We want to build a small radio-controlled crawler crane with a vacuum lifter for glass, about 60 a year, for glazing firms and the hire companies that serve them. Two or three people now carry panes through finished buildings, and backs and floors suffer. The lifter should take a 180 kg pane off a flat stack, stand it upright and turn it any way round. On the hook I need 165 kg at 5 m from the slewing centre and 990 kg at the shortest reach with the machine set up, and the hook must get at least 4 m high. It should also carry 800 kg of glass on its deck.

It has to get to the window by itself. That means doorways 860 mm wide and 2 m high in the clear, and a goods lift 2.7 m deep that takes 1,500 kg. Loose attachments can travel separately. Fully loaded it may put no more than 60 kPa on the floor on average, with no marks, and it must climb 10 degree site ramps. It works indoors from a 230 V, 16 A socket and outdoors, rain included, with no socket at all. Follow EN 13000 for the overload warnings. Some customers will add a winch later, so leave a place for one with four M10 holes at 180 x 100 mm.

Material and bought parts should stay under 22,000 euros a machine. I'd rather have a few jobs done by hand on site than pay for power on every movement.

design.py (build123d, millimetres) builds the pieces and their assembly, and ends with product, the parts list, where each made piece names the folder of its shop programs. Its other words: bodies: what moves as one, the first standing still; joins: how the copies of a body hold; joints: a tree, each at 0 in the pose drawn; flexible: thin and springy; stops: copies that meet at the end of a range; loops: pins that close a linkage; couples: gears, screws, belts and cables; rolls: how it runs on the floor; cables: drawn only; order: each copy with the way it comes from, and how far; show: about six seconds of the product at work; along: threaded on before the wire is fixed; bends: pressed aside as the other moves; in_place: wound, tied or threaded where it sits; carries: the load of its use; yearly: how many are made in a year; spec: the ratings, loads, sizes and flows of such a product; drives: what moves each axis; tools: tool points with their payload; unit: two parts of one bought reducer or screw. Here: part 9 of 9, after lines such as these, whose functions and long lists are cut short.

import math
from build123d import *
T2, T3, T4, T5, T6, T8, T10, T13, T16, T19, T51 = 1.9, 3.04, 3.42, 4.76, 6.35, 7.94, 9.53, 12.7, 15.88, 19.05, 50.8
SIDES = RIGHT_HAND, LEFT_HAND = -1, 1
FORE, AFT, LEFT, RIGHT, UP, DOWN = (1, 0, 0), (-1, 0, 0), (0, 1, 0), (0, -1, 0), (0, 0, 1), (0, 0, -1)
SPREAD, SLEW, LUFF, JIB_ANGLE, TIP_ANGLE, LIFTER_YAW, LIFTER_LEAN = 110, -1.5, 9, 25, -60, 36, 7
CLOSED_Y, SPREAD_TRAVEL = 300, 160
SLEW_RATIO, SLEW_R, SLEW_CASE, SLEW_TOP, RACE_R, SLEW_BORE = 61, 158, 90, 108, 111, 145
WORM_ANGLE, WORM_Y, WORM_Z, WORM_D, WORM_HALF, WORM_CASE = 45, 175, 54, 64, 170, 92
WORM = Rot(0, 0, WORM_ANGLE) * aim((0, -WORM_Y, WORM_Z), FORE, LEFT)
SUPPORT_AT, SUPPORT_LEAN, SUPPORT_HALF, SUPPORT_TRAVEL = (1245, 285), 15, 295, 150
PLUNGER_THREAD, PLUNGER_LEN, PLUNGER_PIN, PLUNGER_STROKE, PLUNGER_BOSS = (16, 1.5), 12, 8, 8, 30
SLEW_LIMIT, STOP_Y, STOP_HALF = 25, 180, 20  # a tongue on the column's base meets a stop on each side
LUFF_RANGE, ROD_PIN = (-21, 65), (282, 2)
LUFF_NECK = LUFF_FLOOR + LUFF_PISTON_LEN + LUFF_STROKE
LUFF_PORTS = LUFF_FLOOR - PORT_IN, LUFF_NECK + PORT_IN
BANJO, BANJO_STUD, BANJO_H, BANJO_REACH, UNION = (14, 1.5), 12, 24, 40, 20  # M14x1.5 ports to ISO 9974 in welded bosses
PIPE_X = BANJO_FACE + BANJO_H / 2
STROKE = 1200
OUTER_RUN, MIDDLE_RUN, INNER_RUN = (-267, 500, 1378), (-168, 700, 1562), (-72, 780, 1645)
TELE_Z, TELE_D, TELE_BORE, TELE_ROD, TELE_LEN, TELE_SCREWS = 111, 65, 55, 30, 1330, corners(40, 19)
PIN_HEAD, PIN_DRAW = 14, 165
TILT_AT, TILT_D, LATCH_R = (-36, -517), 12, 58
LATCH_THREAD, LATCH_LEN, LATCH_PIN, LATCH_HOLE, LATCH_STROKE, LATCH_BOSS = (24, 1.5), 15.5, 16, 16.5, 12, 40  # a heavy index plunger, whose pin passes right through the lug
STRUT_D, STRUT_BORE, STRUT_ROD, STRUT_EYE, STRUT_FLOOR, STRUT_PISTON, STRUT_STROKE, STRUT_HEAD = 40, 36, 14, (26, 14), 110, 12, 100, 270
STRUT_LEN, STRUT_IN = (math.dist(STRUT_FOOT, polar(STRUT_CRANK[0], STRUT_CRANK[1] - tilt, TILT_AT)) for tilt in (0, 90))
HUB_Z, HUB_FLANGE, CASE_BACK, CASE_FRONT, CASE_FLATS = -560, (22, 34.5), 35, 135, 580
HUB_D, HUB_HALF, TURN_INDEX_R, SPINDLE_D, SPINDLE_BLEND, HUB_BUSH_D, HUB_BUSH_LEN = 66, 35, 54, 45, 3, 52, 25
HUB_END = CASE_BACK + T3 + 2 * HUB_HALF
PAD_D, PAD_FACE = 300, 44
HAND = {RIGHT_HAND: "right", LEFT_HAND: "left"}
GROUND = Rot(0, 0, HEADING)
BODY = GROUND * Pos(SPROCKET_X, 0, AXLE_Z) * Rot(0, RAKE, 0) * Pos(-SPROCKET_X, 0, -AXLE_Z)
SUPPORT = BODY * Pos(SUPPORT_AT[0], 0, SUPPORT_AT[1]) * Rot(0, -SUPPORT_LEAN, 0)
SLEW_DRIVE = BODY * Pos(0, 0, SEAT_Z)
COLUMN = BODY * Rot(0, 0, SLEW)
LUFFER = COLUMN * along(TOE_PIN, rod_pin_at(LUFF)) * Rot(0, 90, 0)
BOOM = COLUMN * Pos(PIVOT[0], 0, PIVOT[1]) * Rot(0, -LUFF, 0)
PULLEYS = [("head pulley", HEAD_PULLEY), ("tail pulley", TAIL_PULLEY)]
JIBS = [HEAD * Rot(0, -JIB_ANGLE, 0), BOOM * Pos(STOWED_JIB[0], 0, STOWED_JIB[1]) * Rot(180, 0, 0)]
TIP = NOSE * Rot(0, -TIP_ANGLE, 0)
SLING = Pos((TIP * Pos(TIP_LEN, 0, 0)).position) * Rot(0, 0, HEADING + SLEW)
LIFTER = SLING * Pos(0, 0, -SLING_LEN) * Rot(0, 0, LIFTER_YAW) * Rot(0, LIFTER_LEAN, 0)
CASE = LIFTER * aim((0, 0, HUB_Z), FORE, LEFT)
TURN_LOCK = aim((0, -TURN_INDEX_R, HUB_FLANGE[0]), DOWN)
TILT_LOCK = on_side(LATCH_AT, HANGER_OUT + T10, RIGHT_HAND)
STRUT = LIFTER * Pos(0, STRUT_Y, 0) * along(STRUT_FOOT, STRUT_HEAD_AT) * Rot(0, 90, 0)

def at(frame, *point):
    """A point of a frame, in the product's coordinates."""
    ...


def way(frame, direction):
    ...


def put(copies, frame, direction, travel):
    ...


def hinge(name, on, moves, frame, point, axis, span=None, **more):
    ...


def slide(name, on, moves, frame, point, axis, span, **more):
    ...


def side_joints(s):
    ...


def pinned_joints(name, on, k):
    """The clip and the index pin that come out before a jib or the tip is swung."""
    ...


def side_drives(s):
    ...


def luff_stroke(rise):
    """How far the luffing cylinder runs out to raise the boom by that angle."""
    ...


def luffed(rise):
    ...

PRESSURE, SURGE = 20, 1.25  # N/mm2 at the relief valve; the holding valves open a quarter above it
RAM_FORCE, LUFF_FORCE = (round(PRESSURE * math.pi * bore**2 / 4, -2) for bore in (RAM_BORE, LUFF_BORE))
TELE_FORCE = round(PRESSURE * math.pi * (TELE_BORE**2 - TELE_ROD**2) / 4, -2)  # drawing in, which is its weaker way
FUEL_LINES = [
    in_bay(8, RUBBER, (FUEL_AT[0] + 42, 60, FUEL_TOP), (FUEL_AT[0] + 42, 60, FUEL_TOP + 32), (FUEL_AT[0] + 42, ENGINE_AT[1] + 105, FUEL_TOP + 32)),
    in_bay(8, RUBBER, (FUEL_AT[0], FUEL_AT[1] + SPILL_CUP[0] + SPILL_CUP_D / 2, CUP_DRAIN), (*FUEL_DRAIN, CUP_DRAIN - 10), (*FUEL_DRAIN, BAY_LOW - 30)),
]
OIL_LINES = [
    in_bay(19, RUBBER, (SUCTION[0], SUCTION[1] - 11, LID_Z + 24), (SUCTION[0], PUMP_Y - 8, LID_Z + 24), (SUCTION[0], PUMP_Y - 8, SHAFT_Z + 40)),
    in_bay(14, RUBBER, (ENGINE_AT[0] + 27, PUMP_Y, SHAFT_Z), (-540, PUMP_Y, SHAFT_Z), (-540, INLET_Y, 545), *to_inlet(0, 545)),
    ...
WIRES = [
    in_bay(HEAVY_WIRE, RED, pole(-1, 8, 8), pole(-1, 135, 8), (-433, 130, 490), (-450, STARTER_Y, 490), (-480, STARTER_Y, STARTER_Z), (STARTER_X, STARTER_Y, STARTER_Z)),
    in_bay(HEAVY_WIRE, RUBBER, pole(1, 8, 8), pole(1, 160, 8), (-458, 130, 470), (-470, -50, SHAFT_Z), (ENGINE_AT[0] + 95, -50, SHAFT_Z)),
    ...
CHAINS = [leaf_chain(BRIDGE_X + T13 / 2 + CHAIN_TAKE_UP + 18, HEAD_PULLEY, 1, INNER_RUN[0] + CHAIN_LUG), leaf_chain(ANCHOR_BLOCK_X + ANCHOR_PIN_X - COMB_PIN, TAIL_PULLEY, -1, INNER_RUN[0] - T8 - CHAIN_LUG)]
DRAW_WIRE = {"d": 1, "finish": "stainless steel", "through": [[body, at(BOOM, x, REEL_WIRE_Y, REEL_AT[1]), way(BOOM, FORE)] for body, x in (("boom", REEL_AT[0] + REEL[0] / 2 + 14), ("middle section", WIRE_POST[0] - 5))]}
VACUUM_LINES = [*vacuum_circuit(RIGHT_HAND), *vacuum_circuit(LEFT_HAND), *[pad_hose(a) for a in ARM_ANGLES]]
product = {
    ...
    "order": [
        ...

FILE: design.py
        put(["Fuel tank-1"], BODY, UP, 450),
        put(["Cap screw M8x16-7", "Cap screw M8x16-8", "Cap screw M8x16-9", "Cap screw M8x16-10"], BODY, DOWN, 40),
        {"put": ["@cover"], "path": [way(BODY, (-3, 0, 0)), way(BODY, (0, 0, 400))]},
        put(["Button screw M6x16-21", "Button screw M6x16-22", "Button screw M6x16-23"], BODY, UP, 30),
        put(["Bay door-1"], BODY, AFT, 40),
        put(["Door latch-1"], BODY, AFT, 30),
        put(["Button screw M6x16-24", "Button screw M6x16-25", "Button screw M6x16-26", "Button screw M6x16-27", "Button screw M6x16-28", "Button screw M6x16-29", "Button screw M6x16-30", "Button screw M6x16-31"], BODY, AFT, 30),
        put(["Transmitter-1"], BODY, (-0.3032, 0, 0.9529), 160),
        put(["@supports"], BODY, FORE, 20),
        put(["Bolt M12x30-13", "Bolt M12x30-14", "Bolt M12x30-15", "Bolt M12x30-16"], BODY, FORE, 50),
        put(["@right support"], BODY, RIGHT, 320),
        put(["Plunger body-2", "Plunger pin-2"], BODY, (-0.2588, 0, 0.9659), 50),
        put(["@left support"], BODY, LEFT, 320),
        put(["Plunger body-3", "Plunger pin-3"], BODY, (-0.2588, 0, 0.9659), 50),
        put(["Bolt M8x12-5", "Bolt M8x12-6"], SUPPORT, DOWN, 30),
        {"put": ["@column"], "path": [way(COLUMN, (0, 0, 10)), way(COLUMN, (300, 0, 300))]},
        put(["Cap screw M16x40-13", "Cap screw M16x40-14", "Cap screw M16x40-15", "Cap screw M16x40-18", "Cap screw M16x40-19", "Cap screw M16x40-20"], COLUMN, UP, 70),
        {"put": ["Cap screw M16x40-16", "Cap screw M16x40-17"], "path": [way(COLUMN, (0, 0, 45)), way(COLUMN, (-50, 0, 0))]},
        put(["Column weight-1"], COLUMN, RIGHT, 320),
        put(["Column weight-2"], COLUMN, LEFT, 300),
        put(["Weight face plate-1"], COLUMN, RIGHT, 40),
        put(["Weight face plate-2"], COLUMN, LEFT, 40),
        put(["Bolt M12x70-1", "Bolt M12x70-2"], COLUMN, RIGHT, 90),
        put(["Bolt M12x70-3", "Bolt M12x70-4"], COLUMN, LEFT, 90),
        put(["@manifold"], COLUMN, RIGHT, 50),
        put(["Cap screw M8x40-1", "Cap screw M8x40-2"], COLUMN, RIGHT, 70),
        put(["Banjo coupling-3", "Banjo coupling-4", "Banjo coupling-5", "Banjo coupling-6", "Banjo coupling-7", "Banjo coupling-8", "Banjo coupling-9", "Banjo coupling-10"], COLUMN, RIGHT, 50),
        put(["@luff cylinder"], COLUMN, FORE, 400),
        put(["Toe pin-1"], COLUMN, LEFT, 140),
        put(["@boom"], COLUMN, UP, 170),
        put(["Pivot pin-1"], COLUMN, LEFT, 180),
        put(["Rod pin-1"], COLUMN, LEFT, 170),
        put(["Pin cap-2", "Pin cap-3", "Pin cap-4"], COLUMN, RIGHT, 40),
        put(["Bolt M10x20-3", "Bolt M10x20-4", "Bolt M10x20-5"], COLUMN, RIGHT, 40),
        put(["@lamp"], BOOM, RIGHT, 20),
        put(["@stowed jib"], BOOM, UP, 70),
        put(["@jib"], BOOM, FORE, 180),
        put(["@tip"], BOOM, FORE, 270),
        put(["Sling-1"], BOOM, DOWN, 80),
        put(["Sling-2"], BOOM, DOWN, 80),
        put(["Jib pin-1", "Jib pin-2", "Jib pin-3", "Jib pin-4"], BOOM, RIGHT, 170),
        put(["Jib pin-5"], BOOM, LEFT, 170),
        put(["Stowage pin-1", "Stowage pin-2"], BOOM, RIGHT, 160),
        put(["Knob-8", "Knob-9", "Knob-10", "Knob-11", "Knob-13", "Knob-14"], BOOM, RIGHT, 60),
        put(["Knob-12"], BOOM, LEFT, 60),
        put(["R-clip-1", "R-clip-2"], BOOM, FORE, 45),
        put(["R-clip-6", "R-clip-7"], BOOM, AFT, 45),
        put(["R-clip-3", "R-clip-4"], BOOM, (0.9063, 0, 0.4226), 45),
        put(["R-clip-5"], BOOM, (0.8192, 0, -0.5736), 45),
        put(["Sling sleeve-1"], LIFTER, RIGHT, 90),
        put(["@lifter"], LIFTER, DOWN, 60),
        put(["Bolt M16x70-1"], LIFTER, RIGHT, 100),
        put(["Lock nut M16-1"], LIFTER, LEFT, 30),
    ],
    "joints": [
        *[joint for s in SIDES for joint in side_joints(s)],
        hinge("slew", "chassis", "column", SLEW_DRIVE, (0, 0, WORM_Z), UP, [s * SLEW_LIMIT - SLEW for s in SIDES]),
        hinge("slew worm", "chassis", "slew worm", SLEW_DRIVE * WORM, (0, 0, 0), UP),
        hinge("luff barrel", "column", "luff barrel", LUFFER, (0, 0, 0), RIGHT),
        slide("luff rod", "luff barrel", "luff rod", LUFFER, (0, 0, LUFF_NECK), UP, [luff_stroke(a - LUFF) for a in LUFF_RANGE]),
        hinge("luff", "column", "boom", BOOM, (0, 0, 0), RIGHT, [a - LUFF for a in LUFF_RANGE]),
        slide("telescope", "boom", "middle section", BOOM, (OUTER_RUN[2], 0, TELE_Z), FORE, [0, STROKE]),
        slide("second stage", "middle section", "inner section", BOOM, (MIDDLE_RUN[2], 0, TELE_Z), FORE, [0, STROKE]),
        *[hinge(name, "middle section", name, BOOM, (x, 0, z), LEFT) for name, (x, z) in PULLEYS],
        *pinned_joints("jib", "inner section", 1),
        # The jib works pinned at JIB_STEPS, and is moved between them with the lifter off. The range is its free swing with the index pin out
        hinge("jib", "inner section", "jib", JIBS[0], (0, 0, 0), RIGHT, [-154, 107], holds_by=["Jib pin-2", "Jib cheek right-1"],
              after={"luff rod": luff_stroke(25), "telescope": STROKE, "sling": -70, "jib clip": 40, "jib pin": PIN_DRAW}),
        *pinned_joints("tip", "jib", 3),
        hinge("tip", "jib", "tip", TIP, (0, 0, 0), RIGHT, [0, 171], after={"tip clip": 40, "tip pin": PIN_DRAW}, holds_by=["Jib pin-4", "Tip side-1"]),
        hinge("sling", "tip", "sling", SLING, (0, 0, 0), LEFT, slack=True),
        hinge("hanger", "sling", "hanger", LIFTER, (0, 0, 0), LEFT, slack=True),
        slide("tilt lock", "hanger", "tilt lock", LIFTER * TILT_LOCK, (0, 0, 0), UP, [0, LATCH_STROKE], holds_by=["Latch pin-1", "Latch body-1"]),
        hinge("lifter tilt", "hanger", "lifter tilt", LIFTER, (TILT_AT[0], 0, TILT_AT[1]), LEFT, [0, 90], after={"tilt lock": LATCH_STROKE}, holds_by=["Latch pin-1", "Tilt lug-1"]),
        hinge("strut case", "hanger", "strut case", STRUT, (0, 0, 0), LEFT, after={"tilt lock": LATCH_STROKE}),
        slide("strut rod", "strut case", "strut rod", STRUT, (0, 0, STRUT_HEAD - 8), UP, [STRUT_IN - STRUT_LEN, 0], after={"tilt lock": LATCH_STROKE}),
        slide("turn lock", "lifter tilt", "turn lock", CASE * TURN_LOCK, (0, 0, 0), UP, [0, PLUNGER_STROKE], holds_by=["Plunger pin-1", "Plunger body-1"]),
        hinge("lifter turn", "lifter tilt", "lifter", CASE, (0, 0, HUB_END - HUB_HALF), UP, after={"turn lock": PLUNGER_STROKE}, holds_by=["Plunger pin-1", "Lifter back-1"]),
    ],
    "stops": [
        *[{"joint": "slew", "at": s * SLEW_LIMIT - SLEW, "between": ["Column base-1", f"Slew stop-{k}"]} for k, s in enumerate(SIDES, 1)],
        {"joint": "right support", "at": SUPPORT_TRAVEL, "between": ["Support beam-1", "Bolt M8x12-5"]},
        {"joint": "left support", "at": SUPPORT_TRAVEL, "between": ["Support beam-2", "Bolt M8x12-6"]},
    ],
    "bends": [[f"R-clip-{k}", f"Jib pin-{k}"] for k in (2, 4)],
    "loops": [
        {"between": ["luff rod", "boom"], "at": at(BOOM, ROD_PIN[0], 0, ROD_PIN[1]), "axis": way(BOOM, LEFT)},
        {"between": ["strut rod", "lifter tilt"], "at": at(STRUT, 0, 0, STRUT_LEN), "axis": way(STRUT, LEFT)},
    ],
    "couples": [
        {"follows": "slew worm", "drive": "slew", "ratio": SLEW_RATIO, "between": ["Slew worm-1", "Slew ring-1"], "unit": True},
        {"follows": "second stage", "drive": "telescope", "ratio": 1, "cable": True},  # two leaf chains over the middle section's pulleys
        *[{"follows": f"{HAND[s]} idler", "drive": f"{HAND[s]} travel", "between": [f"Idler-{k}", f"Sprocket-{k}"], "belt": f"Track-{k}"} for k, s in enumerate(SIDES, 1)],
    ],
    "rolls": {"along": way(GROUND, FORE), "wheels": [[f"{HAND[s]} travel", f"Sprocket-{k}"] for k, s in enumerate(SIDES, 1)]},
    "drives": [
        *[drive for s in SIDES for drive in side_drives(s)],
        {"joint": "slew", "by": ["Slew motor-1", "Slew motor shaft-1"], "rated": 1500, "peak": 1950, "speed": 8, "brake": True},
        {"joint": "luff rod", "by": ["Luff barrel-1", "Luff rod-1"], "rated": LUFF_FORCE, "peak": LUFF_FORCE * SURGE, "speed": 30, "brake": True},
        {"joint": "telescope", "by": ["Telescope rod-1", "Telescope barrel-1"], "rated": TELE_FORCE, "peak": TELE_FORCE * SURGE, "speed": 120, "brake": True},
    ],
    "tools": [{"on": "Lifter cover-1", "at": at(CASE, 0, 0, CASE_FRONT + T5 + PAD_FACE), "payload_kg": 180}],
    "carries": [{"on": ["Deck mat-1"], "newtons": 7850}],
    "show": [
        {"move": {"roll": 400, "right spread": SPREAD_TRAVEL - SPREAD, "left spread": SPREAD_TRAVEL - SPREAD}, "seconds": 1.2},
        {"move": {"right jack": 70, "left jack": 70}, "seconds": 0.7},
        {"move": luffed(44), "seconds": 1.2},
        {"move": {"telescope": 900, "slew": -20}, "seconds": 1.4},
        {"move": {"slew": 15, **luffed(14)}, "seconds": 1.3},
        {"move": {"telescope": 0, "slew": 0, **luffed(0)}, "seconds": 1.2},
    ],
    "spec": {
        "grams": 1300000,
        "volts": 12,
        "loads": [{"in": barrel, "bar": 10 * PRESSURE} for barrel in ("Luff barrel-1", "Ram barrel-3")],
        "flows": [{"of": "oil", "bar": 10 * PRESSURE, "in": at(LUFFER, PIPE_X, 0, LUFF_PORTS[0] + BANJO_REACH - 2), "out": at(LUFFER, 0, 0, LUFF_PORTS[0]), "bore": 6}],
    },


    # Petrol: the tank's dip tube to the engine's fuel pump by one hose. Its vent and spill cup drain below the floor.
    # Oil, 200 bar: the engine's gear pump (15 l/min) or the mains pump (5.5 l/min) feeds the valve bank, and the oil returns through the filter.
    #   Each travel motor, spread ram and jack, the slew motor, the luffing cylinder and the telescope has one section and two hoses.
    #   The luffing cylinder's and the telescope's hoses pass the manifold on the column, and end at a holding valve that is piped to the cylinder in steel.
    #   The cross-port relief on the slew motor opens at 120 bar: 81 N m at the motor and 1950 N m at the ring, within the rating of both.
    #   The travel brakes lift with the drive pressure; holding valves, shut spools and the slew worm keep the pose without it.
    # 12 V, 150 A: battery to the engine's starter and charging coil by the two heavy wires.
    # 12 V, 15 A: on mains, the charger feeds the battery's poles by its two fused leads, which is more than the 13 A that the crane draws at most.
    # 12 V, 15 A: battery to the relay board and its fuse. Key switch and stop button lie in series with the coil of relay K1.
    #   K1 feeds the receiver (10.4 A), the dump valve (1.8 A), the mains contactor (0.3 A), the hour meter, the pilot lamp and K2, which earths the ignition when it drops.
    #   So the stop button opens the dump valve, frees every spool, stops the engine and drops the mains motor.
    #   The receiver drives the 18 valve coils through the loom, two at a time (3.6 A), the work lamp (2 A), the bay's fan (2 A), the horn (1 A) and the beacon's three colours (0.3 A).
    #   Its limiter reads the luffing cylinder's pressure sensor (4 to 20 mA) and, by three CAN cables with their 12 V, the boom's length and angle sensor,
    #   the slew encoder and the sensor box, which gives the chassis' level, a switch for each track and each support right out, and each jack's load pin (4 to 20 mA).
    #   A support counts as set above 0.5 kN, a third of what lifts the nose; a jack run out in the air reads nothing.
    #   From these it works out load and radius, takes the chart for that set-up with the jib step that the driver keys in, and stops each move that would exceed it.
    #   The chart gives 165 kg at 5 m only with both supports right out and set, and 990 kg only with the boom level or above.
    #   The same sensors slow the luff, telescope and slew before their ends.
    #   The beacon shows amber and the horn pulses from 90 % of the chart, red and a steady tone from 100 %. The horn also sounds at start-up and from the transmitter (EN 13000).
    # 230 V, 16 A: inlet to the 30 mA breaker, and on to the mains pump's contactor (13 A) and the charger (1 A) by three-core cables. The housing has its own earth wire and stud.
    # 12 V, 10 A on the lifter: its own battery and breaker, through the buttons, to the two valves and the vacuum pump, whose switches work the sounder. A socket charges it.
    # Vacuum, in each of two circuits: two pads, water trap, valve with its gauge, reservoir, check valve, pump.
    #   To release, the valve shuts the reservoir off and vents only the pads. It latches either way, so a flat battery drops nothing.
    "cables": [*CHAINS, DRAW_WIRE, *OIL_LINES, *WIRES, *VACUUM_LINES, *FUEL_LINES],
}
